**Background**
Growers, groundskeepers and small robot builders need a low, slow powered base that crosses wet grass, mud and gravel with their own equipment on top. Wheeled carts bog down there, and tracked loaders are too wide and too dear. We want a bare rubber-tracked chassis, electric and radio controlled, that steers by driving its two tracks at different speeds. Buyers add their own body.

**Goals**
- Carry 100 kg.
- Climb a 20 degree slope with that load, and hold on it with the power off.
- Top speed between 1.4 and 2 km/h, so that the operator can walk beside it.
- Run one hour of mixed driving on a charge.
- Mean ground pressure below 20 kPa when loaded.
- Let the user change the battery with hand tools and the buyer's body in place.

**Constraints**
- At most 1,300 mm long, 950 mm wide (garden gates) and 400 mm high without the body.
- At least 70 mm of ground clearance.
- At most 170 kg without payload.
- 48 V system, charged by the fleet's 54.6 V, 5 A chargers.
- Outdoor use in rain, mud and loose stones.
- An emergency stop on the machine to ISO 13850: releasing it must not restart anything.
- 200 a year. Parts and labour should cost no more than €3,000 each.
- We are a small steel fabricator. Our tube and plate stock is in inch sizes, and tooling for any one piece must stay in the hundreds of euros.

## Design

**What the slope and the gate ask for**

I size at the brief's limits: 170 kg plus 100 kg is 270 kg, or 2,650 N. On 20 degrees the slope takes 2,650 × sin 20° = 906 N. I allow a tenth of the load square to the ground for rolling, so the tracks must pull about 1,160 N together.

Turning adds to that. With friction of 0.7 and 600 mm of ground contact, the scrubbing moment is 0.7 × 2,650 × 0.6 / 4 = 278 N m, or about 400 N a track at a gauge of 700 mm. A turn on the slope therefore asks about 980 N of one track, for short spells.

Ground pressure sets the track. Two prints of 130 × 600 mm give 2,650 / 0.156 = 17 kPa; a 100 mm track would give 22 kPa and fail. I buy an endless track, 130 wide with 42 links of 60 mm, since moulding our own is far beyond the tooling limit.

A stone can lift one side on a single roller. That is half the weight, 1.3 kN, so I design each roller station for 1.5 kN.

**Fitting two drives between the tracks**

There are 570 mm between the tracks. Two motors of this size in line with the sprockets take 2 × 230 = 460 mm, which leaves 55 mm a side for reducer and bearing. That isn't enough, so each motor lies lengthwise on a worm gearbox.

With 30:1, a 1,500 rpm motor turns the sprocket at 50 rpm. Nine teeth at 60 mm make 27 m/min, or 1.6 km/h. A ratio of 20 would give 2.4 km/h and 40 would give 1.2, both outside the brief.

A 500 W motor gives 3.2 N m. Through the gearbox that is 3.2 × 30 × 0.75 = 72 N m, and 72 / 0.086 m = 840 N a track, or twice that at the current limit. Together they pull 1,680 N against the 1,160 needed, and the turn on the slope fits within the peak. Two 250 W motors would pull only 840 N together at rated load. Brushed motors and a catalogue worm box serve the cost aim better than brushless drives with planetary gears.

This worm can run backwards under load. Holding on the slope takes 453 N × 0.086 m / 30 = 1.3 N m at each motor before friction helps. A spring-applied brake of 3 N m under the motor's cap holds whenever its coil is dead.

The sprocket's pull must stay off the aluminium gearbox. Track tension puts 2 kN on the shaft and peak drive adds up to 1.7, so I count 3.7 kN. On the gearbox's own bearings, 55 mm apart, the sprocket would hang 112 mm out and load the nearer one with 11 kN. I put a 6205 bearing in a cast iron housing 30 mm from the track's middle. It takes 4.7 kN and leaves about 1 kN at the gearbox. Housing and gearbox centre in one 70 mm bore, from opposite sides of a 12.7 mm S355 plate, and four M8 screws hold both.

**Frame and rollers**

Each side is a 50.8 mm square tube with 3 mm wall. Four roller stations hang below it at 200 mm pitch, and one on top carries the returning track. Sprung bogies would ride better, but at 1.6 km/h they don't earn their cost.

A station is a turned boss held in two laser-cut cheeks. Its fixed 20 mm axle carries two wheels that straddle the track's guide teeth. With the whole 1.5 kN on one wheel, 24.5 mm beyond the boss, the axle sees 37 N m, or 47 MPa. If the machine turns on that stone, 1 kN sideways at the tread adds 60 N m. The axle then sees 123 MPa, and some 40 more from its end bolts' preload, against the 305 at which C45 yields. But the worse of the wheel's bearings sees about 6 kN, over its static rating of 5. That is a miss: the two bearings, now ring against ring, must be set further apart in a longer hub before release. The 4,000 wheels a year are sand cast in iron; tread, bore and groove are turned in one chucking. Each has two sealed 6004 bearings between lip seals, because mud gets everywhere.

Two cross tubes of 38.1 × 50.8 mm join the sides at the front and carry the buyer's body. With 1,000 N in the middle of one, 1,000 × 0.7 / 4 = 175 N m gives about 30 MPa, and some three times that at the edge of the drain hole. A flat 63.5 × 31.75 mm tube joins the rear and carries the gearbox plates and battery.

**Keeping the track tight**

The idler's fork is welded to a 34.925 mm square tube that slides in a 44.45 × 3.5 mm sleeve on the beam. An M16 screw pushes it: 24 mm forward for stretch, 60 mm back to fit a track. A machined slide would run closer but costs more. Stock tubes need room for their tolerances, weld pull and powder coat, so I accept 2.5 mm of play before coating.

With 1.5 kN up at the idler, 2 kN of tension and the slide fully forward, the slide sees 341 N m / 3,470 mm³ + 5 = 103 MPa at the sleeve's mouth.

**Battery low, electronics dry**

A 48 V, 20 Ah pack is 75 mm high. Stacked in the control box it would raise the machine from 345 to 420 mm, over the limit. It hangs under the rear tube instead, in a folded case with no hole in its floor. It sits on a tray that pulls out rearward: four door screws, two plugs and a handle.

The control box sits on the case's roof. Current runs from the pack through a 60 A fuse, isolator and contactor to a two-channel driver; both motors at their limit draw 52 A. The stop button breaks the line that feeds the contactor's coil and both brakes. That line holds itself through the contactor's auxiliary contact, so only the start button arms it again. Each motor's cord runs along the box to a sealed plug on its rear wall, and stays with the motor when that is changed.

**Making and servicing it**

Tube is sawn, plate and sheet are laser-cut and folded, and the frame is welded in a jig. Apart from the jig, none of that needs special tools. The axle bosses are reamed after welding, and a 36 mm drift proves each sleeve before coating. Then come wheels, idlers, gearboxes with motors, shafts with housings, and sprockets. The box is built up on the bench, screwed down and plugged in, and the battery slides in. The tracks go on last, levered over the retracted idlers. With a track off, the slide draws out for greasing.

**Check against the brief**

- Payload 100 kg: met on the level, with some 90 MPa at a cross tube's drain hole against 235 for S235. On a slope a tall load levers on the two tubes, only 80 mm apart, so the greatest height of its centre has still to be worked out. Their tops are at 260 mm, below the tracks' tops, so the body must start between the tracks. The tubes have no mounting holes, so it is clamped on.
- 20 degree climb: pull met by calculation, 1,680 N against 1,160; grip on wet grass is to be tested. Hold with power off: met, 1.3 of 3 N m.
- Speed: not shown yet. By calculation it is 1.6 km/h at rated voltage and load. A full battery and a light load would raise it: at 500 W and 13 A a motor turns against some 40 V, so on 54.6 V it would near 1.6 × 54.6 / 40 = 2.2 km/h, a miss. I therefore set the driver to cap the motors' voltage at 45 V, which gives 1.6 × 45 / 40 = 1.8 with a light load and, with 8 V lost in the windings, 1.6 × (45 − 8) / 40 = 1.5 at rated load. Each is a tenth or less from a limit, so the cap must be settled by a driving test.
- One hour: to be tested. The pack allows a mean of 20 A; both motors at rated load draw 26 A and would empty it in 46 minutes.
- Ground pressure: met as a mean, 17 kPa at the mass limit. The payload stands near the front, so the front print carries more.
- Size: met, about 1,188 × 842 × 345 mm with the idlers fully forward, over the roller bolts and motor flanges.
- Clearance: met, 94 mm under the battery door and 83 mm at the roller bolts beside the tracks.
- Mass: met by estimate, about 152 kg: tracks 34, frame 42, wheels and shafts 43, drives 21, battery and controls 12. That is over my own budget of 135.
- Battery change: met, from behind with hand tools, as long as the body leaves the door free.
- Charging at 54.6 V, 5 A: met, through a 7.5 A fuse.
- Rain, mud and loose stones: to be tested, once the roller bearings are changed. Lid, door and panel fittings have seals, but the screws in the box's floor have only thread lock.
- Emergency stop: missed. Restart is prevented by the circuit. The button sits on the box's rear wall, above the battery door and 42 mm short of the tracks' rear ends, where a hand reaches it from behind, between the tracks; on the front wall a hand from beside the machine would have to cross a running track. The buyer's body must leave it free. But when the machine backs, whoever presses it stands in its path, so before release there must be a second button at the front end, in series with this one and clear of the body. Its arm ahead of the cross tubes, its sealed housing and a guarded way for its cord have still to be worked out, and the model doesn't have them; conformity is then to be tested.
- €3,000 at 200 a year: not costed; parts and labour must be priced before release. Stock tube, catalogue drives and simple castings serve it.
- Tooling in the hundreds of euros: not shown. Patterns for the five cast pieces have still to be quoted.

The weak spots are mostly in the tensioner. The slide's play lets the idler float about 4 mm to each side and lean some 5 degrees, and I rely on the guide teeth to centre it. Turns on the slope must show that the track stays on; if it doesn't, the slide needs closer guide pads. Under the full knock, the edge of the slide's drain hole comes close to yield: about 70 MPa in the tube there, tripled by the hole. The hole must therefore move from the tube's floor to low in its side, where it still drains. There is no spring, so tension must be checked by hand. The motors have no encoders, so the operator corrects the course.

design.py (build123d, millimetres) builds the pieces and their assembly, and ends with product, the parts list, where each made piece names the folder of its shop programs. Its other words: bodies: what moves as one, the first standing still; joins: how the copies of a body hold; joints: a tree, each at 0 in the pose drawn; stops: copies that meet at the end of a range; couples: gears, screws, belts and cables; followers: pushed along until they touch; rolls: how it runs on the floor; cables: drawn only; order: each copy with the way it comes from, and how far; show: about six seconds of the product at work; along: threaded on before the wire is fixed; carries: the load of its use; yearly: how many are made in a year; spec: the ratings, loads, sizes and flows of such a product; drives: what moves each axis; tools: tool points with their payload; tolerances: datums, sizes and fits that matter, by piece. Part 1 of 3:

FILE: design.py
"""Electric rubber-track chassis: a welded skid-steer base with two worm-geared DC drives.

X runs from the idlers (front) to the sprockets (rear), Y from the left track to the right one, Z up from the floor.
"""

from math import acos, atan2, cos, degrees, hypot, pi, radians, sin, tan

from build123d import *


LEFT, RIGHT = SIDES = (-1, 1)
GAUGE = 700  # between the tracks' middles

# Track. Heights count from the cords, outward.
TRACK_W, TRACK_LINKS = 130, 42
TRACK_PITCH = 60
CARCASS_IN, CARCASS_OUT, CARCASS_EDGE = 10, 7, 4
ROLLER_PATH_W = 118
GROOVE_W, GROOVE_FLOOR = 22, 3
LUG_H, LUG_TOP, LUG_FOOT, LUG_SWEEP = 15, 18, 37, 9
LUG_INNER, LUG_KNEE, LUG_OUTER = 14, 42, 56
LUG_RIBS, LUG_RIB_PITCH, LUG_RIB_DEPTH = 5, 7.5, 1.2
GUIDE_H, GUIDE_FOOT, GUIDE_TIP = 28, 32, 13
GUIDE_GAP_FOOT, GUIDE_GAP_TIP, GUIDE_SPAN_FOOT, GUIDE_SPAN_TIP = 25, 31, 58, 44
WINDOW_L, WINDOW_W = 36, 23  # sprocket holes
CORE_W, CORE_PROUD = 22, 1.5  # the cores' bars, across the inner face
FIRST_CORE = 41  # along the top run from the idler
TRACK_T = CARCASS_IN + CARCASS_OUT + LUG_H

# Frame. Tubes and plates have the stock's inch sizes
TUBE_WALL, TUBE_R = 3, 5
PLATE_THIN, PLATE_MID, PLATE_THICK = 2.66, 6.35, 12.7
BEAM = 50.8
BEAM_FRONT, BEAM_REAR = -356, 338
CAP = BEAM - 4
DRAIN_D, DRAIN_FROM_END = 6, 150
ROLLER_D, ROLLER_PITCH, ROLLERS = 120, 200, 4
ROLLER_Z = TRACK_T + ROLLER_D / 2
CHEEK_DROP, CHEEK_L, CHEEK_R, CHEEK_GAP = 48, 130, 27, 19
BEAM_BOTTOM = ROLLER_Z + CHEEK_DROP
BEAM_TOP = BEAM_BOTTOM + BEAM
BEAM_Z = BEAM_BOTTOM + BEAM / 2
ROLLER_X = [ROLLER_PITCH * (k - (ROLLERS - 1) / 2) for k in range(ROLLERS)]
CARRIER_X, CARRIER_Z = 90, BEAM_TOP + CHEEK_DROP
BOSS_D, BOSS_L = 31.75, 41
CROSS_W, CROSS_H, CROSS_RISE = 38.1, 50.8, 25
CROSS_X = (-281, -201)
REAR_W, REAR_H = 63.5, 31.75
REAR_X, REAR_Z = BEAM_REAR - REAR_W / 2, BEAM_TOP + REAR_H / 2
REAR_L = GAUGE + BEAM
END_PLATE_W, END_PLATE_H = REAR_W - 3, 74
SLIP = 0.3  # round a boss or fitting in a laser-cut opening
REAR_SLIP_W, REAR_SLIP_H = 1, 0.8  # in the openings for the rear tube, which take it at the largest size of EN 10219

# Tensioner
IDLER_X, IDLER_Z = -492, 232
SLEEVE, SLEEVE_FRONT, SLEEVE_L = 44.45, -314, 180
SLEEVE_WALL = 3.5  # EN 10219 tube, bought with its inside seam scarfed to 0.15 at most
SLIDE_Z = BEAM_TOP + SLEEVE / 2
SLIDE = 34.925  # the stock size that runs freely in the welded and coated sleeve
SLIDE_L, SLIDE_DRAIN = 242, 30
PLUG, PLUG_PROUD = 28.8, 4
FORK_REACH, FORK_BRIDGE, FORK_GAP, FORK_FILLET = 118, 17, 64, 10
FORK_EYE_D, FORK_EYE_T = 46, 14
FORK_ARM_TIP, FORK_ARM_ROOT = 10, 15  # thickness
FORK_TIP_Z, FORK_ROOT_Z, FORK_BRIDGE_Z = (-16, 16), (-29, 4), (-38, 6)  # the bridge passes over the beam with the slide lying on the sleeve's floor
DRAFT, STOCK = 2, 2  # on sand castings: degrees, and machining allowance
SLIDE_FRONT = IDLER_X + FORK_REACH
PLUG_FACE = SLIDE_FRONT + SLIDE_L + PLUG_PROUD
JACK_D, JACK_L, JACK_PITCH = 16, 130, 2
JACK_HEAD, JACK_HEAD_H = 23.812, 10  # hexagon bar, for a 24 mm spanner
JACK_RELIEF_D, JACK_RELIEF_L = 13, 5
JACK_TAIL, JACK_TAIL_D, JACK_TAIL_L, CENTRE_D = 11, 12.6, 9, 4  # for an 11 mm ring spanner; it passes the thread's core
ANCHOR_X, ANCHOR_T, ANCHOR_W, ANCHOR_H, ANCHOR_R = -36, 15.88, 40, 46, 8
RETRACT, ADVANCE = SLEEVE_FRONT - SLIDE_FRONT, 24  # back to fit a track; forward to take up 43 mm of its stretch

# Standard parts: bore, outside, width, and the inner ring's outside
B6004, B6204, B6205 = (20, 42, 12, 27), (20, 47, 14, 28.6), (25, 52, 15, 33.6)
CLIP_GROOVE = {42: (44.5, 1.85, 1.75), 47: (49.5, 1.85, 1.75), 52: (55, 2.15, 2)}  # DIN 472: groove diameter and width, ring thickness
SEAL_W = 7  # DIN 3760
HEX_BOLT = {10: (16, 6.4)}  # ISO 4017: flats, head
HEX_NUT = {5: (8, 4.7)}  # ISO 4032: flats, height
THIN_NUT = {16: (24, 8)}  # ISO 4035: flats, height
NYLON_NUT = {6: (10, 5.2, 7)}  # ISO 7040: flats, hexagon, height
BUTTON_HEAD = {4: (7.6, 2.2, 2.5), 6: (10.5, 3.3, 4)}  # ISO 7380: head, height, key
CAP_HEAD = {6: (10, 5), 8: (13, 6)}  # ISO 4762: head, key
CLINCH = {4: (5.4, 7.9, 2), 6: (8.7, 11, 4)}  # shank, body, height
STANDOFF_D, STANDOFF_L = 7.1, 10
DOOR_NUT_D, DOOR_NUT_L, STUD_D, STUD_L = 8.7, 6, 6, 16  # self-clinching M6 standoff and stud
M4_CLEAR, M6_CLEAR, M8_CLEAR, M10_CLEAR = 4.5, 6.6, 9, 10.5
END_BOLT_D, END_BOLT_L, END_THREAD, END_DRILL = 10, 25, 22, 27  # class 8.8, tightened to 25 N m
LEAD_IN, EDGE = 1, 0.5
PLAY = 0.02  # off a shaft that slides into its bore
PRESS, SHAFT_PRESS = 0.02, 0.01  # on seats that grip a bearing ring: N7 in a bore, k6 on a shaft
SEAL_GRIP = 0.5  # of a lip on its shaft

# Roller wheel. Heights count from the track's middle.
AXLE_D, AXLE_L = B6004[0], 115
HUB_IN, HUB_OUT, HUB_D, HUB_GRIP = 21, 64, 54, 8
HUB_LIP_D = 34  # of the rib that stops the inner seal and the bearings
RIM_IN, RIM_OUT, RIM_T = 32, 58, 5
WEB_T, CAST_R = 6, 3
RIBS, RIB_T, RIB_HUB, RIB_RIM = 4, 4, 50, 46
SPACER_L = 10
BEARING_AT = [BOSS_L / 2 + SPACER_L + k * B6004[2] for k in range(2)]  # ring against ring
INNER_SEAL_AT = HUB_IN + EDGE + SEAL_W
COLLAR_AT, COLLAR_D, COLLAR_BORE, COLLAR_L, COLLAR_RECESS = BEARING_AT[1] + B6004[2], 25, 20.1, 10, 4
END_PLAY = 0.15
WHEEL_GROOVE_AT = COLLAR_AT + END_PLAY

# Idler
IDLER_D, IDLER_W, IDLER_RIM_T, IDLER_WEB = 160, 21, 10, 8
IDLER_HUB_D, IDLER_HUB_L, IDLER_GRIP = 62, 60, 12
IDLER_AXLE_L, IDLER_SPACER_L = FORK_GAP + 2 * FORK_EYE_T - 1, FORK_GAP / 2 - B6204[2]
IDLER_SHOULDER_D, IDLER_SEAL_D, IDLER_SEAL_AT = 41, 52, IDLER_HUB_L / 2 - EDGE - SEAL_W
IDLER_GROOVE_AT = B6204[2] + END_PLAY

# Sprocket. Heights count from the track's middle, outward.
SPROCKET_X, SPROCKET_Z, TEETH = 452, 232, 9
PITCH_R = TEETH * TRACK_PITCH / (2 * pi)
ROOT_R, TIP_R = PITCH_R - CARCASS_IN - 0.1, PITCH_R + 6
TOOTH_FOOT, TOOTH_TIP, SPROCKET_W = 33, 12, 21
SPROCKET_RIM_D, SPROCKET_WEB = 116, 11
SPROCKET_HUB_D, SPROCKET_HUB_IN, SPROCKET_HUB_OUT, SPROCKET_GRIP = 50, -11, 22, 12
NOSE_D, NOSE_AT, NOSE_TIP_D, NOSE_CONE = 40, -23, 33, 3  # carries the seal's lip and bears on the inner ring
WASHER_D, WASHER_T = 38, 8

# Drive: an NMRV 050 worm gearbox, 30:1, and a 48 V 500 W motor with a spring-applied brake under its cap
DRIVE_Y, WORM_RISE, RATIO = 210, 50, 30
MOTOR_NM, MOTOR_RPM, EFFICIENCY, OVERLOAD = 3.2, 1500, 0.75, 2
VOLTS, MOTOR_WATTS, MOTOR_AMPS = 48, 500, 13
CASE_HALF, CASE_TOP, CASE_W, CASE_CORE_W = 60, 80, 85, 68
CASE_SIDE, CASE_SIDE_D, SPIGOT_D, SPIGOT_H = 43.5, 100, 70, 2.5
SIDE_PCD, SIDE_SCREW_L, SIDE_THREAD = 85, 30, 10  # NMRV 050 side face: four M8 x 10
FOOT_HOLES, FOOT_HOLE_D, RAIL_W, RAIL_H = (80, 70), 8.5, 15, 7
INPUT_FACE, FLANGE_D, FLANGE_T, FLANGE_PCD, BELL_D = 80, 126, 10, 114, 78  # the adapter flange sold with the motor, no IEC size
WORM_D, WORM_L, WHEEL_W, HOLLOW_D = 28, 44, 20, 40
WORM_BEARING, WHEEL_BEARING = (25, 42, 9), (HOLLOW_D, 68, 15)  # 6905 and 6008
WORM_BEARING_AT, WHEEL_BEARING_AT = 36, 20
WORM_SEAL_D, WHEEL_SEAL_D = 37, 62
BREATHER_X, BREATHER_D = -32, 18
TOP_RIBS, TOP_RIB_PITCH, FOOT_POCKET, FOOT_POCKET_PITCH = 4, 11, (5, 9, 3), 19
MOTOR_Z = SPROCKET_Z + WORM_RISE
MOTOR_D, MOTOR_BORE, MOTOR_L, MOTOR_CAP_D, MOTOR_CAP_L = 102, 93, 230, 104, 50
MOTOR_FLANGE_T, MOTOR_SHIELD, MOTOR_SEAM = 8, 14, 2
MOTOR_SHAFT_D, MOTOR_SHAFT_L, MOTOR_KEY = 14, 30, 5
MOTOR_BEARING = (17, 40, 12)  # 6203
STACK_D, STACK_L, STACK_AT, STACK_SLOTS, AIR_GAP, END_WINDING = 72, 86, -126, 16, 0.8, 18
COMMUTATOR_D, COMMUTATOR_L, BRUSH_AT, BRUSH = 38, 22, -157, (18, 8, 14)
END_SHIELD_AT, END_SHIELD_T, CAP_WALL, CAP_END = -175, 16, 1.5, 3
BRAKE_NM, BRAKE_WATTS, BRAKE_D, BRAKE_AT = 3, 12, 80, END_SHIELD_AT - END_SHIELD_T
DISC_D, DISC_T, DISC_GAP, DISC_SQUARE = 60, 6, 0.1, 11
CAP_SCREW_R = 32
CAP_SCREWS = [(0, k * CAP_SCREW_R) for k in (-1, 0, 1)]
OUTLET_AT, OUTLET_R, OUTLET, OUTLET_NOSE = -191, 64, (24, 22, 20), 24

# Sprocket shaft and its bearing
MOUNT_Y = DRIVE_Y + CASE_SIDE
MOUNT_R, MOUNT_FRONT, MOUNT_BELOW, MOUNT_ABOVE = 56, 260, 175, 234
GUSSET_X, GUSSET_Y = 62, 56
CARTRIDGE_Y = MOUNT_Y + PLATE_THICK
CARTRIDGE_FLANGE_D, CARTRIDGE_FLANGE_T, CARTRIDGE_D, PILOT_L = 100, 8, 66, 8
CARTRIDGE_SEAT = GAUGE / 2 + NOSE_AT - B6205[2] - CARTRIDGE_Y
CARTRIDGE_GROOVE_AT = CARTRIDGE_SEAT + B6205[2]
CARTRIDGE_L = CARTRIDGE_GROOVE_AT + 10
SHAFT_D, SHAFT_SHOULDER_D = B6205[0], 31.75
SHAFT_Y = DRIVE_Y - CASE_SIDE
SHAFT_SHOULDER = (2 * CASE_SIDE + 5, CARTRIDGE_Y + CARTRIDGE_SEAT - SHAFT_Y)
SHAFT_L = GAUGE / 2 + SPROCKET_HUB_OUT - 1 - SHAFT_Y
KEY_W, KEY_H, KEY_DEPTH, KEYWAY_TOP = 8, 7, 4, 15.8  # DIN 6885 A
KEYS = ((CASE_SIDE, 63), (SHAFT_L - 20, 32))  # middle, length

# Battery case, deck and control box
CASE_FRONT, CASE_L, BATTERY_CASE_W, CASE_BOTTOM = 140, 240, 326, 98
DECK_Z = BEAM_TOP + REAR_H
BATTERY_CASE_H = DECK_Z - CASE_BOTTOM
CASE_X = CASE_FRONT + CASE_L / 2
FRAME_X = CASE_FRONT + CASE_L - 2 * PLATE_THIN  # the case's rear edge
ANGLE, ANGLE_T, ANGLE_L = 25.4, 6.35, 220  # the tray's rails
TRAY_W, TRAY_PLAY, TRAY_LEAD, TRAY_WINDOW = 262, 0.5, (12, 5), (120, 190)
TRAY_FRONT, TRAY_Z = FRAME_X - ANGLE_L, CASE_BOTTOM + PLATE_THIN + ANGLE_T
TONGUE_W, TONGUE_L, TONGUE_PLAY = 120, 9, 0.8
HANDLE_W, HANDLE_H, HAND_HOLE, HAND_HOLE_Z = 150, 81, (104, 32), 48
DOOR_W, DOOR_H, DOOR_FLANGE, DOOR_Z = BATTERY_CASE_W - 4, 127, 16, CASE_BOTTOM + 59.5
DOORWAY = (TRAY_W + 8, HANDLE_H + 1)
DOOR_SCREWS = [(a * 148, b * 38) for a in SIDES for b in SIDES]
DOOR_GASKET_H, DOOR_GASKET_T, DOOR_GASKET_HOLE = 116, 5, 10
BATTERY, BATTERY_X, BATTERY_SOCKET_Y, BATTERY_SOCKET_Z = (180, 260, 75), 246, 96, 42
BATTERY_EAR, BATTERY_EAR_T = 24, 4
BATTERY_STUDS = [(a * (BATTERY[0] - BATTERY_EAR) / 2, b * (BATTERY[1] - BATTERY_EAR) / 2) for a in SIDES for b in SIDES]
LEAD_CLIP_X, LEAD_CLIP_WAY, CORD_CLIP_X = 290, 8, (5, 125)
CHARGE_FUSE_X, CHARGE_HOLDER, CHARGE_HOLDER_DROP = 340, (30, 12, 16), 3
CHARGE_Y, CHARGE_Z, FITTING_D = 12, 196, 16
PANEL_SEAL_T, PANEL_SEAL_SET, PANEL_SEAL_W = 1.5, 1.2, 3  # free and squeezed
SEAM = 0.1  # between the walls of a folded corner
BOX_L, BOX_W, BOX_H, BOX_T, BOX_X = 310, 244, 114, 1.52, 315
BOX_Z = DECK_Z + PLATE_THIN
BOX_FRONT, BOX_REAR = BOX_X - BOX_L / 2, BOX_X + BOX_L / 2
BOX_SCREWS = [(a * 120, b * 106) for a in SIDES for b in SIDES]
LID_H, LID_GAP, GASKET_T, GASKET_SQUEEZE, GASKET_W = 20, 0.8, 6, 2, 10
LID_L, LID_W = BOX_L + 2 * (LID_GAP + BOX_T), BOX_W + 2 * (LID_GAP + BOX_T)
LID_INSIDE = (LID_L - 2 * BOX_T, LID_W - 2 * BOX_T)
LID_TOP = BOX_H + GASKET_T - GASKET_SQUEEZE + BOX_T
LID_SCREW_Y, LID_SCREW_Z = 90, BOX_H - 8
STOP_Y, STOP_Z, STOP_D, STOP_HEAD_D, STOP_STROKE, STOP_PLATE_T = 0, 74, 22, 54, 4, 1
ISOLATOR_Y, ISOLATOR_Z, ISOLATOR_W, ISOLATOR_T, ISOLATOR_BACK_D, ISOLATOR_SCREWS, ISOLATOR_R = -84, 33, 58, 20, 36, 22, 6
ISOLATOR_GASKET_T, ISOLATOR_GASKET_SET = 2, 1.3  # free and squeezed
GLAND_D, GLAND_THREAD, GLAND_L, GLAND_PITCH, GLAND_WAY_D = 20, 9, 27, 6.4, 5.1
DRIVE_SOCKET_Y, DRIVE_SOCKET_Z, DRIVE_SOCKET_L, DRIVE_SOCKET_D, DRIVE_INSERT = 25, 36, 14, 24, (16, 14, 20)
ELBOW_Z, ELBOW_L = 16, 34
ANTENNA_Y, ANTENNA_Z = 70, 76
START_Y, START_Z, START_BACK, START_STROKE = -70, 76, 24, 2
FLOOR_GLAND_AT, DECK_HOLE_D = (-92, 66), 34
FUSE_AT, FUSE_FEET, FUSE_STUDS = (-80, -8), 70, 30
CONTACTOR_AT, CONTACTOR_FEET, CONTACTOR_H, CONTACTOR_STUDS = (-22, -50), 64, 52, 22
COIL_WATTS, COIL_TABS, AUXILIARY_X, AUXILIARY_TABS = 4, 26, 27, 12
RECEIVER_AT, RECEIVER_FEET = (-6, 60), 56
COIL_FUSE_AT, COIL_FUSE_FEET, COIL_FUSE_H, COIL_FUSE_TABS = (-106, -44), 36, 14, 15
RESISTOR_AT, RESISTOR_FEET, RESISTOR = (-48, 62), 68, (40, 54, 20)
FOOT_T = 3
BOARD_L, BOARD_W, BOARD_T, BOARD_R, BOARD_X = 186, 110, 1.6, 3, 88
BOARD_HOLES = [(x, s * (BOARD_W / 2 - 6)) for x in (-BOARD_L / 2 + 6, -20, 20, BOARD_L / 2 - 6) for s in SIDES]
BOARD_HOLE_D = 4.3
SUPPLY_SOCKET, MOTOR_SOCKETS, SIGNAL_SOCKET, COIL_SOCKET = (0, 40), [(s * 46, 5) for s in SIDES], (64, -46), (43, -48)
XT60, XT60_PITCH, XT60_PIN, XT60_PLUG_H = (15.6, 8.2, 15), 7.2, 4.5, 8
XT30, XT30_PITCH = (10.2, 5.2, 12), 5
XH4, XH4_PLUG_H = (12.4, 5.8, 7), 3
VH6, VH6_PITCH, VH6_PIN, VH6_PLUG_H = (23.7, 7, 9.4), 3.96, 1.7, 7
FOOTED = (
    (FUSE_AT, FUSE_FEET), (COIL_FUSE_AT, COIL_FUSE_FEET), (CONTACTOR_AT, CONTACTOR_FEET), (RESISTOR_AT, RESISTOR_FEET), (RECEIVER_AT, RECEIVER_FEET),
)
POSTS = [(BOARD_X - y, x) for x, y in BOARD_HOLES] + [(x, y + s * spacing / 2) for (x, y), spacing in FOOTED for s in SIDES]

ON_AXIS = (Align.CENTER, Align.CENTER, Align.MIN)
HANGING = (Align.CENTER, Align.CENTER, Align.MAX)


def lean(height, angle=DRAFT):
    """How far a drafted wall moves in over its height."""
    return height * tan(radians(angle))


def outline(corners, plane=Plane.XY):
    """A closed outline through (u, v) or (u, v, corner radius)."""
    with BuildSketch(plane) as sketch:
        Polygon(*[c[:2] for c in corners], align=None)
        for corner in (c for c in corners if len(c) > 2):
            fillet(sketch.vertices().sort_by_distance((*corner[:2], 0))[0], corner[2])
    return sketch.sketch


def section(corners):
    """The half section of a round piece, through (radius, z)."""
    return outline(corners, Plane.XZ)


def ring(outer, inner, z=0):
    with BuildSketch(Plane.XY.offset(z)) as sketch:
        Circle(outer / 2)
        Circle(inner / 2, mode=Mode.SUBTRACT)
    return sketch.sketch


def tube(w, h, wall=TUBE_WALL):
    with BuildSketch() as sketch:
        RectangleRounded(w, h, TUBE_R)
        RectangleRounded(w - 2 * wall, h - 2 * wall, TUBE_R - wall, mode=Mode.SUBTRACT)
    return sketch.sketch


def channel(width, height, t, plane, legs=SIDES):
    """The section of a sheet that is folded up at one or both edges, with an inside radius of one thickness."""
    w = width / 2
    right = [(w, 0, 2 * t), (w, height), (w - t, height), (w - t, t, t)] if RIGHT in legs else [(w - 2 * t, 0), (w - 2 * t, t)]
    return outline(right + [(-w + t, t, t), (-w + t, height), (-w, height), (-w, 0, 2 * t)], plane)


def tapped_end(z, way):
    """The bore for an end bolt, from the axis to the mouth at z; it runs in along way."""
    r, core = END_BOLT_D / 2, (END_BOLT_D - 1.5) / 2
    return [(0, z + way * (END_DRILL + lean(core, 20))), (core, z + way * END_DRILL), (core, z + way * END_THREAD), (r, z + way * END_THREAD), (r, z)]


def clip_groove(bore, z, way=1, tight=PRESS):
    d, w, _ = CLIP_GROOVE[bore]
    seat = (bore - tight) / 2
    return [(seat, z), (d / 2, z), (d / 2, z + way * w), (seat, z + way * w)]


# ---------------------------------------------------------------- the track's course


def track_course():
    """The cords' start (x, z, heading) on top of the idler, and their runs as (length, curvature), going rearward."""
    idler = (IDLER_X, IDLER_Z, IDLER_D / 2 + CARCASS_IN)
    sprocket = (SPROCKET_X, SPROCKET_Z, PITCH_R)
    first, last = ((x, ROLLER_Z, ROLLER_D / 2 + CARCASS_IN) for x in (ROLLER_X[0], ROLLER_X[-1]))
    span, slope = hypot(SPROCKET_X - IDLER_X, SPROCKET_Z - IDLER_Z), atan2(SPROCKET_Z - IDLER_Z, SPROCKET_X - IDLER_X)
    low, high = span, 100 * span
    for _ in range(60):  # the top run sags until it lies on the carrier roller
        sag = (low + high) / 2
        a, b = sag + idler[2], sag + sprocket[2]
        rise = slope + acos((a * a + span * span - b * b) / (2 * a * span))
        cx, cz = IDLER_X + a * cos(rise), IDLER_Z + a * sin(rise)
        if hypot(cx - CARRIER_X, cz - CARRIER_Z) - sag > ROLLER_D / 2 + CARCASS_IN:
            high = sag
        else:
            low = sag
    start, heading = rise - pi / 2, atan2(cz - SPROCKET_Z, cx - SPROCKET_X) - pi / 2
    runs = [(sag * (heading - start), 1 / sag)]
    for (x0, z0, r0), (x1, z1, r1) in ((sprocket, last), (last, first), (first, idler)):
        between = hypot(x1 - x0, z1 - z0)
        straight = (between**2 - (r1 - r0) ** 2) ** 0.5
        leaves = atan2(z1 - z0, x1 - x0) + atan2(r1 - r0, straight)
        runs += [(r0 * ((heading - leaves) % (2 * pi)), -1 / r0), (straight, 0)]
        heading = leaves
    runs.append((idler[2] * ((heading - start) % (2 * pi)), -1 / idler[2]))
    return (IDLER_X + idler[2] * cos(rise), IDLER_Z + idler[2] * sin(rise), start), runs


TRACK_START, TRACK_RUNS = track_course()
TRACK_L = sum(length for length, _ in TRACK_RUNS)
CORES = [FIRST_CORE + k * TRACK_L / TRACK_LINKS for k in range(TRACK_LINKS)]


def on_track(along):
    """The place on the cords so far from the start: X along the track, Z outward."""
    (x, z, heading), along = TRACK_START, along % TRACK_L
    for length, bend in TRACK_RUNS:
        step = min(along, length)
        chord = 2 * sin(bend * step / 2) / bend if bend else step
        x, z = x + chord * cos(heading + bend * step / 2), z + chord * sin(heading + bend * step / 2)
        heading, along = heading + bend * step, along - step
    return Pos(x, 0, z) * Rot(0, -degrees(heading), 0)


def tooth_angle():
    """Where a sprocket tooth points, from +X upward: into the window at the middle of the wrap."""
    wrap = TRACK_RUNS[0][0] + TRACK_RUNS[1][0] / 2
    window = on_track(min((c + TRACK_PITCH / 2 for c in CORES), key=lambda c: abs(c - wrap))).position
    return degrees(atan2(window.Z - SPROCKET_Z, window.X - SPROCKET_X))


def tread_lug(side):
    """A cranked, ribbed block of the left or right row; its root lies inside the carcass."""
    top, foot, edge, inner = CARCASS_OUT + LUG_H, CARCASS_OUT + 1, TRACK_W / 2 - 0.5, GROOVE_W / 2 + 1
    root = LUG_TOP + (LUG_FOOT - LUG_TOP) * top / LUG_H
    knee = outline([(-root / 2, 0), (root / 2, 0), (LUG_TOP / 2, top), (-LUG_TOP / 2, top)], Plane.XZ.offset(-side * LUG_KNEE))
    ends = outline([(side * y, z) for y, z in ((inner + 1, 0), (edge, 0), (edge, foot), (LUG_OUTER, top), (LUG_INNER, top), (inner, foot))], Plane.YZ)
    flank = Plane((0, side * (LUG_OUTER + edge) / 2, (top + foot) / 2), (1, 0, 0), (0, side * (top - foot), edge - LUG_OUTER))
    with BuildPart() as lug:
        extrude(knee, LUG_KNEE, dir=(0, side, 0))
        extrude(knee, LUG_KNEE, dir=(LUG_SWEEP, side * (LUG_INNER - LUG_KNEE), 0))
        extrude(ends, TRACK_PITCH, both=True, mode=Mode.INTERSECT)
        with BuildSketch(Plane.YZ):
            with Locations((side * (LUG_INNER + LUG_OUTER) / 2, top + 0.1)), GridLocations(LUG_RIB_PITCH, 0, LUG_RIBS, 1):
                RegularPolygon(LUG_RIB_DEPTH, 4)
        extrude(amount=LUG_FOOT, both=True, mode=Mode.SUBTRACT)
        for fan in (-1, 0, 1):
            with Locations(flank * Pos(fan * LUG_RIB_PITCH, 0, 0.1) * Rot(0, 0, -side * fan * 15) * Rot(0, 45, 0)):
                Box(LUG_RIB_DEPTH, LUG_H, LUG_RIB_DEPTH, mode=Mode.SUBTRACT)
    return Pos(-LUG_SWEEP / 2, 0) * lug.part


def guide_tooth(side):
    root, tip = 2 - CARCASS_IN, -CARCASS_IN - GUIDE_H
    across_track = [(GUIDE_GAP_FOOT, root), (GUIDE_SPAN_FOOT, root), (GUIDE_SPAN_TIP, tip), (GUIDE_GAP_TIP, tip)]
    with BuildPart() as tooth:
        extrude(outline([(-GUIDE_FOOT / 2, root), (GUIDE_FOOT / 2, root), (GUIDE_TIP / 2, tip), (-GUIDE_TIP / 2, tip)], Plane.XZ), TRACK_W, both=True)
        extrude(outline([(side * y / 2, z) for y, z in across_track], Plane.YZ), GUIDE_FOOT, both=True, mode=Mode.INTERSECT)
    return tooth.part


def make_track():
    """Rubber on steel cords, with a steel core and two guide teeth at each pitch; cores and cords are one with the rubber"""
    half = [(ROLLER_PATH_W / 2, -CARCASS_IN), (TRACK_W / 2, -CARCASS_EDGE), (TRACK_W / 2, CARCASS_OUT), (GROOVE_W / 2, CARCASS_OUT), (GROOVE_W / 2 - 2, GROOVE_FLOOR)]
    carcass = outline(half + [(-y, z) for y, z in half[::-1]], Plane.YZ)
    lugs, guides = {s: tread_lug(s) for s in SIDES}, {s: guide_tooth(s) for s in SIDES}
    with BuildPart() as track:
        along = 0
        for length, bend in TRACK_RUNS:
            place = on_track(along)
            if bend:
                revolve(place * carcass, Axis((place * Pos(0, 0, 1 / bend)).position, (0, -bend, 0)), degrees(length * abs(bend)))
            else:
                extrude(place * carcass, length, dir=Plane(place).x_dir)
            along += length
        with Locations(*[on_track(c + TRACK_PITCH / 2) for c in CORES]):
            Box(WINDOW_L, WINDOW_W, 3 * CARCASS_IN, mode=Mode.SUBTRACT)
            with Locations((0, 0, CORE_PROUD - CARCASS_IN)):
                Box(TRACK_PITCH - CORE_W, GUIDE_SPAN_FOOT + 2, CARCASS_IN, align=HANGING, mode=Mode.SUBTRACT)
        add([on_track(c + s * TRACK_PITCH / 4) * lugs[s] for c in CORES for s in SIDES] + [on_track(c) * guides[s] for c in CORES for s in SIDES])
    return track.part


# ---------------------------------------------------------------- frame


def make_side_beam():
    with BuildPart() as beam:
        extrude(tube(BEAM, BEAM), BEAM_REAR - BEAM_FRONT)
        with Locations(Plane.XZ.offset(BEAM / 2)), Locations((0, DRAIN_FROM_END)):
            Hole(DRAIN_D / 2, 2 * TUBE_WALL)
    return beam.part


def make_beam_cap():
    with BuildPart() as cap:
        with BuildSketch():
            RectangleRounded(CAP, CAP, TUBE_R - 2)
        extrude(amount=PLATE_THIN)
    return cap.part


def make_cross_tube():
    """Notched at both ends to sit on the tensioner sleeves."""
    with BuildPart() as cross:
        extrude(tube(CROSS_W, CROSS_H), GAUGE / 2, both=True)
        with Locations(*[(0, CROSS_H / 2 - CROSS_RISE, s * GAUGE / 2) for s in SIDES]):
            Box(2 * CROSS_W, CROSS_H, SLEEVE, align=(Align.CENTER, Align.MAX, Align.CENTER), mode=Mode.SUBTRACT)
        with Locations(Plane.XZ.offset(CROSS_H / 2)):
            Hole(DRAIN_D / 2, 2 * TUBE_WALL)
    return cross.part


def make_cross_cap():
    """Stands on the sleeve and closes a cross tube"""
    side, top = CROSS_W / 2 - 2, CROSS_RISE - 2
    with BuildPart() as cap:
        extrude(outline([(-side, 0), (side, 0), (side, top, TUBE_R - 2), (-side, top, TUBE_R - 2)]), PLATE_THIN)
    return cap.part


def make_rear_tube():
    with BuildPart() as rear:
        extrude(tube(REAR_W, REAR_H), REAR_L / 2, both=True)
        with Locations(Plane.XZ.offset(REAR_H / 2)), Locations((0, REAR_L / 2 - DRAIN_FROM_END)):
            Hole(DRAIN_D / 2, 2 * TUBE_WALL)
    return rear.part


def make_end_plate():
    """Closes the rear tube and ties it to the side beam."""
    with BuildPart() as plate:
        with BuildSketch():
            RectangleRounded(END_PLATE_W, END_PLATE_H, TUBE_R - 1)
        extrude(amount=PLATE_THIN)
    return plate.part


def make_roller_cheek():
    with BuildPart() as cheek:
        reach = hypot(CHEEK_L / 2, CHEEK_DROP - PLATE_MID)
        angle = atan2(CHEEK_DROP - PLATE_MID, CHEEK_L / 2) - acos(CHEEK_R / reach)
        half = [(CHEEK_R * cos(angle), CHEEK_R * sin(angle)), (CHEEK_L / 2, CHEEK_DROP - PLATE_MID), (CHEEK_L / 2, CHEEK_DROP)]
        with BuildSketch():
            Polygon(*half, *[(-x, y) for x, y in half[::-1]], align=None)
            Circle(CHEEK_R)
            Circle(BOSS_D / 2 + SLIP / 2, mode=Mode.SUBTRACT)
        extrude(amount=PLATE_MID)
    return cheek.part


def make_axle_boss():
    end, r = BOSS_L / 2, BOSS_D / 2
    half = [(r, end - EDGE), (r - EDGE, end), (AXLE_D / 2 + EDGE, end), (AXLE_D / 2, end - EDGE)]
    with BuildPart() as boss:
        revolve(section(half + [(r, -z) for r, z in half[::-1]]), Axis.Z)
    return boss.part


def make_tensioner_sleeve():
    with BuildPart() as sleeve:
        extrude(tube(SLEEVE, SLEEVE, SLEEVE_WALL), SLEEVE_L)
    return sleeve.part


def make_screw_anchor():
    foot = -SLEEVE / 2
    with BuildPart() as anchor:
        extrude(outline([(-ANCHOR_W / 2, foot), (ANCHOR_W / 2, foot), (ANCHOR_W / 2, foot + ANCHOR_H, ANCHOR_R), (-ANCHOR_W / 2, foot + ANCHOR_H, ANCHOR_R)]), ANCHOR_T)
        Hole(JACK_D / 2)  # M16
    return anchor.part


def make_gearbox_plate():
    """Slides over the rear tube and rests on its top. Its bore takes the gearbox's spigot from one side and the bearing housing's from the other."""
    front, below, above = MOUNT_FRONT - SPROCKET_X, MOUNT_BELOW - SPROCKET_Z, MOUNT_ABOVE - SPROCKET_Z
    knee = FLANGE_T - INPUT_FACE + 4
    with BuildPart() as plate:
        extrude(outline([(front, below, 8), (MOUNT_R, below, 40), (MOUNT_R, MOUNT_R, 40), (knee + 20, MOUNT_R, 24), (knee, above, 8), (front, above, 8)]), PLATE_THICK)
        with BuildSketch(), Locations((REAR_X - SPROCKET_X, DECK_Z - SPROCKET_Z)):
            RectangleRounded(REAR_W + REAR_SLIP_W, REAR_H + REAR_SLIP_H, TUBE_R, align=(Align.CENTER, Align.MAX))
        extrude(amount=PLATE_THICK, mode=Mode.SUBTRACT)
        Hole(SPIGOT_D / 2)
        with PolarLocations(SIDE_PCD / 2, 4, 45):
            Hole(M8_CLEAR / 2)
    return plate.part


def make_gusset():
    with BuildPart() as gusset:
        extrude(outline([(8, 0), (GUSSET_X, 0), (GUSSET_X, 8), (8, GUSSET_Y), (0, GUSSET_Y), (0, 8)]), PLATE_MID)
    return gusset.part


def make_battery_case():
    """Floor, front and sides in one blank, with no hole in the floor. Corners and reliefs are welded shut; the welds aren't drawn"""
    t, w, h = PLATE_THIN, BATTERY_CASE_W, BATTERY_CASE_H
    with BuildPart() as case:
        extrude(channel(CASE_L, h, t, Plane.XZ, legs=(LEFT,)), w / 2 - 2 * t, both=True)
        extrude(channel(w, h, t, Plane.YZ), FRAME_X - CASE_X, both=True)
        with BuildSketch(Plane.XY.offset(3 * t)):
            with Locations(((t - CASE_L) / 2, 0)):
                Rectangle(t, w - 2 * (t + SEAM))
            with Locations((FRAME_X - CASE_X, 0)), GridLocations(0, w - t, 1, 2):
                Rectangle(FRAME_X - CASE_FRONT - t - SEAM, t, align=(Align.MAX, Align.CENTER))
        extrude(amount=h - 3 * t)
        with Locations((REAR_X - CASE_X, 0, h - REAR_H)):
            Box(REAR_W + REAR_SLIP_W, 2 * w, h, align=ON_AXIS, mode=Mode.SUBTRACT)
        with Locations(Plane.YZ.offset(-CASE_L / 2)), Locations((CHARGE_Y, CHARGE_Z - CASE_BOTTOM)):
            Hole(FITTING_D / 2 + SLIP, 2 * t)
    return case.part


def make_battery_rail():
    """Stiffens the floor, holds the tray clear of it and guides the tray's edge."""
    with BuildPart() as rail:
        extrude(outline([(0, 0), (ANGLE, 0), (ANGLE, ANGLE_T), (ANGLE_T, ANGLE_T), (ANGLE_T, ANGLE), (0, ANGLE)], Plane.YZ), ANGLE_L / 2, both=True)
    return rail.part


def make_battery_stop():
    """Stands across the rails' front ends. The tray's shoulders meet it, and its bridge holds the tongue down."""
    side, gap, bridge = TRAY_W / 2 + TRAY_PLAY + ANGLE_T, TONGUE_W / 2 + 4 * TRAY_PLAY, ANGLE_T + PLATE_THIN + TONGUE_PLAY
    half = [(gap, bridge, 1), (gap, 0), (side, 0), (side, ANGLE, 3)]
    with BuildPart() as stop:
        extrude(outline(half + [(-c[0], *c[1:]) for c in half[::-1]]), PLATE_THIN)
    return stop.part


def tray_floor():
    """The tray's flat part, about the pack's middle: tongue, lead-ins, and the neck of the handle."""
    front, rear, side = TRAY_FRONT - BATTERY_X, FRAME_X - PLATE_THIN - BATTERY_X, TRAY_W / 2
    half = [(front - TONGUE_L, TONGUE_W / 2 - TRAY_LEAD[1], 2), (front, TONGUE_W / 2), (front, side - TRAY_LEAD[1], 2), (front + TRAY_LEAD[0], side)]
    half += [(rear - 8, side, TUBE_R), (rear - 8, HANDLE_W / 2, 3), (rear, HANDLE_W / 2)]
    with BuildSketch() as floor:
        add(outline([(c[0], -c[1], *c[2:]) for c in half] + half[::-1]))
        RectangleRounded(*TRAY_WINDOW, 12, mode=Mode.SUBTRACT)
        with Locations(*BATTERY_STUDS):
            Circle(STUD_D / 2, mode=Mode.SUBTRACT)
    return floor.sketch


def tray_handle(plane):
    """The handle above its bend, with heights from the tray's underside."""
    side, root = HANDLE_W / 2, 2 * PLATE_THIN
    with BuildSketch(plane) as handle:
        add(outline([(-side, root), (side, root), (side, HANDLE_H, 10), (-side, HANDLE_H, 10)]))
        with Locations((0, HAND_HOLE_Z)):
            SlotOverall(*HAND_HOLE, mode=Mode.SUBTRACT)
    return handle.sketch


def make_battery_tray():
    """The pack is nutted to it on the bench. Its handle lies in the door frame, where the door's gasket presses it on to the stop."""
    t, rear = PLATE_THIN, FRAME_X - BATTERY_X
    with BuildPart() as tray:
        extrude(tray_floor(), t, dir=(0, 0, 1))
        with BuildSketch(Plane.XZ), Locations((rear - t, 2 * t)):
            Circle(2 * t)
            Circle(t, mode=Mode.SUBTRACT)
            Rectangle(2 * t, 2 * t, align=(Align.MIN, Align.MAX), mode=Mode.INTERSECT)
        extrude(amount=HANDLE_W / 2, both=True)
        extrude(tray_handle(Plane.YZ.offset(rear)), t, dir=(1, 0, 0))
    return tray.part


def make_door_frame():
    """Welded all round to the case and the deck; its sill is level with the rails."""
    side, low, high = BATTERY_CASE_W / 2, CASE_BOTTOM - DOOR_Z, DECK_Z - DOOR_Z
    with BuildPart() as frame:
        with BuildSketch():
            add(outline([(-side, low, 2 * PLATE_THIN), (side, low, 2 * PLATE_THIN), (side, high), (-side, high)]))
            with Locations((0, TRAY_Z - DOOR_Z)):
                RectangleRounded(*DOORWAY, 3, align=(Align.CENTER, Align.MIN), mode=Mode.SUBTRACT)
            with Locations(*DOOR_SCREWS):
                Circle(DOOR_NUT_D / 2, mode=Mode.SUBTRACT)
        extrude(amount=PLATE_THIN)
    return frame.part


def make_battery_door():
    """Its flanges keep it flat against the gasket; it seats on the four standoffs."""
    with BuildPart() as door:
        extrude(channel(DOOR_H, DOOR_FLANGE, PLATE_THIN, Plane.YZ), DOOR_W / 2, both=True)
        with Locations(*DOOR_SCREWS):
            Hole(M6_CLEAR / 2 + SLIP)
    return door.part


def make_door_gasket():
    """Closed-cell foam at its free thickness; the door squeezes it by a third."""
    with BuildPart() as gasket:
        with BuildSketch():
            RectangleRounded(DOOR_W, DOOR_GASKET_H, TUBE_R)
            with Locations(*DOOR_SCREWS):
                Circle(DOOR_GASKET_HOLE / 2, mode=Mode.SUBTRACT)
        extrude(amount=DOOR_GASKET_T)
    return gasket.part


def make_deck():
    """Roof of the battery case and seat of the control box. A bead of sealant rings the leads' hole under the box; it isn't drawn"""
    front, step, rear = CASE_FRONT - BOX_X, CASE_FRONT + CASE_L - BOX_X, BOX_L / 2
    half = [(front, BATTERY_CASE_W / 2, 3), (step, BATTERY_CASE_W / 2, 3), (step + 30, BOX_W / 2, 10), (rear, BOX_W / 2, 10)]
    with BuildPart() as deck:
        extrude(outline([(x, -y, r) for x, y, r in half] + half[::-1]), PLATE_THIN)
        with Locations(*BOX_SCREWS):
            Hole(CLINCH[6][0] / 2)
        with Locations(FLOOR_GLAND_AT):
            Hole(DECK_HOLE_D / 2)
    return deck.part


# ---------------------------------------------------------------- running gear


def make_axle(length):
    """Of a roller or an idler: plain, with a bolt at each end."""
    r, end = (AXLE_D - PLAY) / 2, length / 2
    half = tapped_end(end, -1) + [(r - LEAD_IN, end), (r, end - LEAD_IN)]
    with BuildPart() as axle:
        revolve(section(half + [(r, -z) for r, z in half[::-1]]), Axis.Z)
    return axle.part


def make_roller_axle():
    return make_axle(AXLE_L)


def wheel_dish():
    """The cast face of a roller wheel, from the rim's edge down to the web and up the hub."""
    floor, rim, hub = RIM_IN + WEB_T, ROLLER_D / 2 - RIM_T, HUB_D / 2
    return [(rim, RIM_OUT), (rim - lean(RIM_OUT - floor, 2 * DRAFT), floor, CAST_R), (hub + lean(HUB_OUT - floor), floor, CAST_R), (hub, HUB_OUT)]


def wheel_ribs():
    floor = RIM_IN + WEB_T
    with BuildPart() as rib:
        ends = []
        for r, top in ((HUB_D / 2 - 1, RIB_HUB), (ROLLER_D / 2 - RIM_T + 1, RIB_RIM)):
            foot = RIB_T / 2 + lean(top - floor)
            half = [(foot + CAST_R, floor - 1), (foot + CAST_R, floor - 0.2), (foot, floor - 0.2, 2.5), (RIB_T / 2, top, 1)]
            ends.append(outline(half + [(-c[0], *c[1:]) for c in half[::-1]], Plane.YZ.offset(r)))
        loft(ends, ruled=True)
    return [place * rib.part for place in PolarLocations(0, RIBS)]


def make_roller_wheel():
    tread, bore = ROLLER_D / 2, (B6004[1] - PRESS) / 2
    with BuildPart() as wheel:
        revolve(section(
            [(HUB_LIP_D / 2, INNER_SEAL_AT), (bore, INNER_SEAL_AT), (bore, HUB_IN + EDGE), (bore + EDGE, HUB_IN)]
            + [(HUB_D / 2 - EDGE, HUB_IN), (HUB_D / 2, HUB_IN + EDGE), (HUB_D / 2, RIM_IN, 0.8)]
            + [(tread - LEAD_IN, RIM_IN), (tread, RIM_IN + LEAD_IN), (tread, RIM_OUT - LEAD_IN), (tread - LEAD_IN, RIM_OUT)]
            + wheel_dish()
            + [(bore + EDGE, HUB_OUT), (bore, HUB_OUT - EDGE)]
            + clip_groove(B6004[1], WHEEL_GROOVE_AT)[::-1]
            + [(bore, BEARING_AT[0]), (HUB_LIP_D / 2, BEARING_AT[0])]), Axis.Z)
        add(wheel_ribs())
    return wheel.part


def make_seal_track(length):
    """A spacer on an axle, under a seal. The seal's lip holds it in line until the axle is in."""
    r, bore = COLLAR_D / 2, COLLAR_BORE / 2
    half = [(bore, 0.3), (bore + 0.3, 0), (r - EDGE, 0), (r, EDGE)]
    with BuildPart() as spacer:
        revolve(section(half + [(r, length - z) for r, z in half[::-1]]), Axis.Z)
    return spacer.part


def make_bearing_spacer():
    """Between the boss and the first inner ring."""
    return make_seal_track(SPACER_L)


def make_seal_collar():
    """Clamps the inner rings to the boss; the seal's lip runs on it."""
    r, recess = COLLAR_D / 2, COLLAR_BORE / 2
    with BuildPart() as collar:
        revolve(section([(recess + 0.3, 0), (r - EDGE, 0), (r, EDGE), (r, COLLAR_L), (M10_CLEAR / 2, COLLAR_L),
            (M10_CLEAR / 2, COLLAR_RECESS), (recess, COLLAR_RECESS), (recess, 0.3)]), Axis.Z)
    return collar.part


def idler_face():
    """The cast face of the idler, from the rim's side in to the hub."""
    rim, hub, web = IDLER_D / 2 - IDLER_RIM_T, IDLER_HUB_D / 2 + STOCK, IDLER_WEB / 2
    return [(rim, IDLER_W / 2), (rim - 2, web, CAST_R), (hub + lean(IDLER_HUB_L / 2 - web), web, 2 * CAST_R)]


def make_idler():
    """Both bearings go in from +Z, ring against ring, between a shoulder and a circlip; each seal stops on a step."""
    tread, bore, end, hub = IDLER_D / 2, (B6204[1] - PRESS) / 2, IDLER_HUB_L / 2, IDLER_HUB_D / 2
    seal, shoulder = (IDLER_SEAL_D - PRESS) / 2, IDLER_SHOULDER_D / 2
    half = (
        [(tread, IDLER_W / 2 - 2), (tread - 2, IDLER_W / 2)]
        + idler_face()
        + [(hub + STOCK + lean(IDLER_GRIP), end - IDLER_GRIP), (hub, end - IDLER_GRIP, 0.8),
            (hub, end - LEAD_IN), (hub - LEAD_IN, end), (seal + EDGE, end), (seal, end - EDGE), (seal, IDLER_SEAL_AT)]
    )
    seat = [(bore + EDGE, IDLER_SEAL_AT), (bore, IDLER_SEAL_AT - EDGE)] + clip_groove(B6204[1], IDLER_GROOVE_AT)[::-1]
    seat += [(bore, -B6204[2]), (shoulder, -B6204[2]), (shoulder, -IDLER_SEAL_AT)]
    with BuildPart() as idler:
        revolve(section(half + seat + [(c[0], -c[1], *c[2:]) for c in half[::-1]]), Axis.Z)
    return idler.part


def make_idler_axle():
    return make_axle(IDLER_AXLE_L)


def make_idler_spacer():
    """One under each seal; the end bolts spring the fork's arms in on the stack."""
    return make_seal_track(IDLER_SPACER_L)


def fork_casting():
    """Arms and bridge as cast, parted at the height of the axle, with stock on the bridge's back."""
    inside, back, front = FORK_GAP / 2 + 2, FORK_REACH + STOCK + 1, FORK_REACH - FORK_BRIDGE
    half = [(front, inside, FORK_FILLET), (0, inside), (0, inside + FORK_ARM_TIP), (back, inside + FORK_ARM_ROOT, CAST_R)]
    plan = outline(half[::-1] + [(c[0], -c[1], *c[2:]) for c in half])
    with BuildPart() as fork:
        extrude(plan, FORK_EYE_D, dir=(0, 0, 1), taper=DRAFT * 0.75)
        extrude(plan, FORK_EYE_D, dir=(0, 0, -1), taper=DRAFT * 0.75)
        side = [(-1, FORK_TIP_Z[0]), (front - FORK_FILLET, FORK_ROOT_Z[0], 2 * CAST_R), (front - 2, FORK_BRIDGE_Z[0]), (back + 1, FORK_BRIDGE_Z[0])]
        side += [(back + 1, FORK_BRIDGE_Z[1]), (front - 2, FORK_BRIDGE_Z[1]), (front - FORK_FILLET, FORK_ROOT_Z[1], 2 * CAST_R), (-1, FORK_TIP_Z[1])]
        extrude(outline(side, Plane.XZ), FORK_GAP, both=True, mode=Mode.INTERSECT)
    return fork.part

def make_idler_fork():
    with BuildPart() as fork:
        add(fork_casting())
        split(bisect_by=Plane.YZ.offset(FORK_REACH), keep=Keep.BOTTOM)
        with Locations(*[(0, s * (FORK_GAP + FORK_EYE_T) / 2, 0) for s in SIDES]):
            Cylinder(FORK_EYE_D / 2, FORK_EYE_T, rotation=(90, 0, 0))
        with Locations(Plane.XZ):
            Hole(AXLE_D / 2)
    return fork.part


def make_slide_tube():
    with BuildPart() as slide:
        extrude(tube(SLIDE, SLIDE), SLIDE_L)
        with Locations(Plane.XZ.offset(SLIDE / 2)), Locations((0, SLIDE_DRAIN)):
            Hole(DRAIN_D / 2, 2 * TUBE_WALL)
    return slide.part


def make_slide_plug():
    """The tension screw's head bears on it."""
    with BuildPart() as plug:
        with BuildSketch():
            RectangleRounded(PLUG, PLUG, TUBE_R - TUBE_WALL)
        extrude(amount=PLATE_THICK)
    return plug.part


def make_tension_screw():
    """M16. Its head pushes the slide and follows it into the sleeve; it is turned by the hexagon on its tail."""
    r, neck, tail, end = JACK_D / 2, JACK_RELIEF_D / 2, JACK_TAIL_D / 2, -JACK_L - JACK_TAIL_L
    with BuildPart() as screw:
        revolve(section([(0, end + CENTRE_D / 2), (CENTRE_D / 2, end), (tail - EDGE, end), (tail, end + EDGE), (tail, -JACK_L), (0, -JACK_L)]), Axis.Z)
        with BuildSketch(Plane.XY.offset(end)):
            RegularPolygon(JACK_TAIL / 2, 6, major_radius=False)
        extrude(amount=JACK_TAIL_L, mode=Mode.INTERSECT)
        revolve(section([(0, -JACK_L), (tail, -JACK_L), (r, r - tail - JACK_L), (r, -JACK_RELIEF_L), (neck, -JACK_RELIEF_L), (neck, 0), (0, 0)]), Axis.Z)
        add(hexagon(JACK_HEAD, JACK_HEAD_H))
    return screw.part


def sprocket_casting():
    """Toothed rim and web as cast, parted in the middle."""
    def teeth(z, inset):
        foot, tip = TOOTH_FOOT / 2 - inset, TOOTH_TIP / 2 - inset
        with BuildSketch(Plane.XY.offset(z)) as sketch:
            Circle(ROOT_R - inset)
            with PolarLocations(0, TEETH):
                add(outline([(ROOT_R - 4, -foot - 1), (TIP_R - inset, -tip, CAST_R), (TIP_R - inset, tip, CAST_R), (ROOT_R - 4, foot + 1)]))
        return sketch.sketch

    rim, side, web = SPROCKET_RIM_D / 2, SPROCKET_W / 2, SPROCKET_WEB / 2
    with BuildPart() as sprocket:
        for s in SIDES:
            extrude(teeth(0, 0), side, dir=(0, 0, s), taper=DRAFT)
            revolve(section([(0, s * web), (rim - 2, s * web, CAST_R), (rim, s * side), (rim, s * (side + 1)), (0, s * (side + 1))]), Axis.Z, mode=Mode.SUBTRACT)
    return sprocket.part


def sprocket_waist():
    """The cast part of the hub, from the inner face round the web to the turned grip."""
    cast, web = SPROCKET_HUB_D / 2 + STOCK, SPROCKET_WEB / 2
    return [(cast, SPROCKET_HUB_IN), (cast + 1, -web, CAST_R), (cast + 6, -web), (cast + 6, web), (cast + 1, web, CAST_R), (cast, SPROCKET_HUB_OUT - SPROCKET_GRIP)]


def make_sprocket():
    hub, bore = SPROCKET_HUB_D / 2, SHAFT_D / 2
    out, grip = SPROCKET_HUB_OUT, SPROCKET_HUB_OUT - SPROCKET_GRIP
    with BuildPart() as sprocket:
        add(sprocket_casting())
        revolve(section(
            [(0, NOSE_AT), (NOSE_TIP_D / 2, NOSE_AT), (NOSE_D / 2, NOSE_AT + NOSE_CONE), (NOSE_D / 2, SPROCKET_HUB_IN, 0.8)]
            + sprocket_waist() + [(hub, grip, 0.8), (hub, out - LEAD_IN), (hub - LEAD_IN, out), (0, out)]), Axis.Z)
        revolve(section([(0, NOSE_AT), (bore + EDGE, NOSE_AT), (bore, NOSE_AT + EDGE), (bore, out), (0, out)]), Axis.Z, mode=Mode.SUBTRACT)
        Box(KEYWAY_TOP, KEY_W, 4 * out, align=(Align.MIN, Align.CENTER, Align.CENTER), mode=Mode.SUBTRACT)
    return sprocket.part


def make_end_washer():
    """Under the end bolts of sprockets and idlers."""
    with BuildPart() as washer:
        extrude(ring(WASHER_D, M10_CLEAR), WASHER_T)
        chamfer(washer.edges().filter_by(GeomType.CIRCLE).group_by(Axis.Z)[-1].sort_by(SortBy.RADIUS)[-1], LEAD_IN)
    return washer.part


def make_drive_shaft():
    r, shoulder, (a, b) = (SHAFT_D - PLAY) / 2, SHAFT_SHOULDER_D / 2, SHAFT_SHOULDER
    seat, tight = b + B6205[2] - 1, (SHAFT_D + SHAFT_PRESS) / 2
    with BuildPart() as shaft:
        revolve(section(
            [(0, 0), (r - LEAD_IN, 0), (r, LEAD_IN), (r, a, 0.8), (shoulder, a), (shoulder, b), (tight, b),
                (tight, seat - 1), (r, seat), (r, SHAFT_L - LEAD_IN), (r - LEAD_IN, SHAFT_L)]
            + tapped_end(SHAFT_L, -1)[::-1]), Axis.Z)
        with BuildSketch(Plane.YZ.offset(SHAFT_D / 2 - KEY_DEPTH)):
            for middle, length in KEYS:
                with Locations((0, middle)):
                    SlotOverall(length - PRESS, KEY_W - PRESS, rotation=90)  # P9
        extrude(amount=KEY_H, mode=Mode.SUBTRACT)
    return shaft.part


def make_bearing_housing():
    """Takes the track's pull off the gearbox. The outer ring slides in between two circlips."""
    pilot, flange, body, bore = (SPIGOT_D - 2 * PLAY) / 2, CARTRIDGE_FLANGE_D / 2, CARTRIDGE_D / 2, B6205[1] / 2
    with BuildPart() as housing:
        revolve(section(
            [(bore + EDGE, -PILOT_L), (pilot - LEAD_IN, -PILOT_L), (pilot, LEAD_IN - PILOT_L), (pilot, 0), (flange, 0), (flange, CARTRIDGE_FLANGE_T - LEAD_IN)]
            + [(flange - LEAD_IN, CARTRIDGE_FLANGE_T), (body, CARTRIDGE_FLANGE_T, 2), (body, CARTRIDGE_L - LEAD_IN),
                (body - LEAD_IN, CARTRIDGE_L), (bore + EDGE, CARTRIDGE_L), (bore, CARTRIDGE_L - EDGE)]
            + clip_groove(B6205[1], CARTRIDGE_GROOVE_AT, tight=0)[::-1]
            + clip_groove(B6205[1], CARTRIDGE_SEAT, -1, tight=0)
            + [(bore, EDGE - PILOT_L)]), Axis.Z)
        with PolarLocations(SIDE_PCD / 2, 4, 45):
            Hole(M8_CLEAR / 2)
    return housing.part


# ---------------------------------------------------------------- control box


def folded_pan(length, width, height):
    """A floor with four walls that meet corner to corner. The corners are welded shut and dressed; the welds aren't drawn"""
    t = BOX_T
    with BuildPart() as pan:
        extrude(channel(length, height, t, Plane.XZ), width / 2 - 2 * t, both=True)
        extrude(channel(width, height, t, Plane.YZ), length / 2 - 2 * t, both=True)
        with BuildSketch(Plane.XY.offset(3 * t)):
            with GridLocations(length - t, 0, 2, 1):
                Rectangle(t, width - 2 * (t + SEAM))
            with GridLocations(0, width - t, 1, 2):
                Rectangle(length - 2 * (t + SEAM), t)
        extrude(amount=height - 3 * t)
    return pan.part


ISOLATOR_HOLES = [(ISOLATOR_Y + a * ISOLATOR_SCREWS, ISOLATOR_Z + b * ISOLATOR_SCREWS) for a in SIDES for b in SIDES]
LID_NUTS = [(s * LID_SCREW_Y, LID_SCREW_Z, CLINCH[4][0]) for s in SIDES]
# Holes as (across, up, diameter)
BOX_FLOOR_HOLES = [(*at, M6_CLEAR + 2 * SLIP) for at in BOX_SCREWS] + [(*at, STANDOFF_D) for at in POSTS] + [(*FLOOR_GLAND_AT, GLAND_D + SLIP)]
BOX_FRONT_HOLES = [(ISOLATOR_Y, ISOLATOR_Z, ISOLATOR_BACK_D + 1)] + [(*at, CLINCH[4][0]) for at in ISOLATOR_HOLES] + LID_NUTS
BOX_REAR_HOLES = [(STOP_Y, STOP_Z, STOP_D + 0.5), (ANTENNA_Y, ANTENNA_Z, FITTING_D + SLIP), (START_Y, START_Z, FITTING_D + SLIP)] + LID_NUTS
BOX_REAR_HOLES += [(s * DRIVE_SOCKET_Y, DRIVE_SOCKET_Z, GLAND_D + SLIP) for s in SIDES]
LID_HOLES = [(s * LID_SCREW_Y, LID_TOP - LID_SCREW_Z, M4_CLEAR) for s in SIDES]


def make_control_box():
    walls = [(Plane.XY, BOX_FLOOR_HOLES), (Plane.YZ.offset(-BOX_L / 2), BOX_FRONT_HOLES), (Plane.YZ.offset(BOX_L / 2), BOX_REAR_HOLES)]
    with BuildPart() as box:
        add(folded_pan(BOX_L, BOX_W, BOX_H))
        for wall, holes in walls:
            with BuildSketch(wall):
                for u, v, d in holes:
                    with Locations((u, v)):
                        Circle(d / 2)
            extrude(amount=2 * BOX_T, both=True, mode=Mode.SUBTRACT)
    return box.part


def make_box_lid():
    with BuildPart() as lid:
        add(folded_pan(LID_L, LID_W, LID_H))
        for y, z, d in LID_HOLES:
            with Locations(Plane.YZ), Locations((y, z)):
                Hole(d / 2)
    return lid.part


def make_lid_gasket():
    """Closed-cell foam at its free thickness; the box's rim sinks a third of the way in."""
    with BuildPart() as gasket:
        with BuildSketch():
            RectangleRounded(*LID_INSIDE, 1)
            RectangleRounded(LID_INSIDE[0] - 2 * GASKET_W, LID_INSIDE[1] - 2 * GASKET_W, TUBE_R, mode=Mode.SUBTRACT)
        extrude(amount=GASKET_T)
    return gasket.part


def make_isolator_gasket():
    """Closed-cell foam at its free thickness; the isolator's screws squeeze it by a third, and thread lock closes their threads."""
    with BuildPart() as gasket:
        with BuildSketch():
            RectangleRounded(ISOLATOR_W, ISOLATOR_W, ISOLATOR_R)
            Circle(ISOLATOR_BACK_D / 2, mode=Mode.SUBTRACT)
            with GridLocations(2 * ISOLATOR_SCREWS, 2 * ISOLATOR_SCREWS, 2, 2):
                Circle(M4_CLEAR / 2, mode=Mode.SUBTRACT)
        extrude(amount=ISOLATOR_GASKET_T)
    return gasket.part


def make_driver_board():
    with BuildPart() as board:
        with BuildSketch():
            RectangleRounded(BOARD_L, BOARD_W, BOARD_R)
            with Locations(*BOARD_HOLES):
                Circle(BOARD_HOLE_D / 2, mode=Mode.SUBTRACT)
            with Locations(SUPPLY_SOCKET, *MOTOR_SOCKETS), GridLocations(XT60_PITCH, 0, 2, 1):
                Circle(XT60_PIN / 2, mode=Mode.SUBTRACT)
            with Locations(COIL_SOCKET), GridLocations(VH6_PITCH, 0, 6, 1):
                Circle(VH6_PIN / 2, mode=Mode.SUBTRACT)
        extrude(amount=BOARD_T)
    return board.part


# ---------------------------------------------------------------- bought: worm gearbox, about its output axis (Y); the worm lies along X

WORM_PLANE = Plane((0, 0, WORM_RISE), (0, 0, 1), (1, 0, 0))
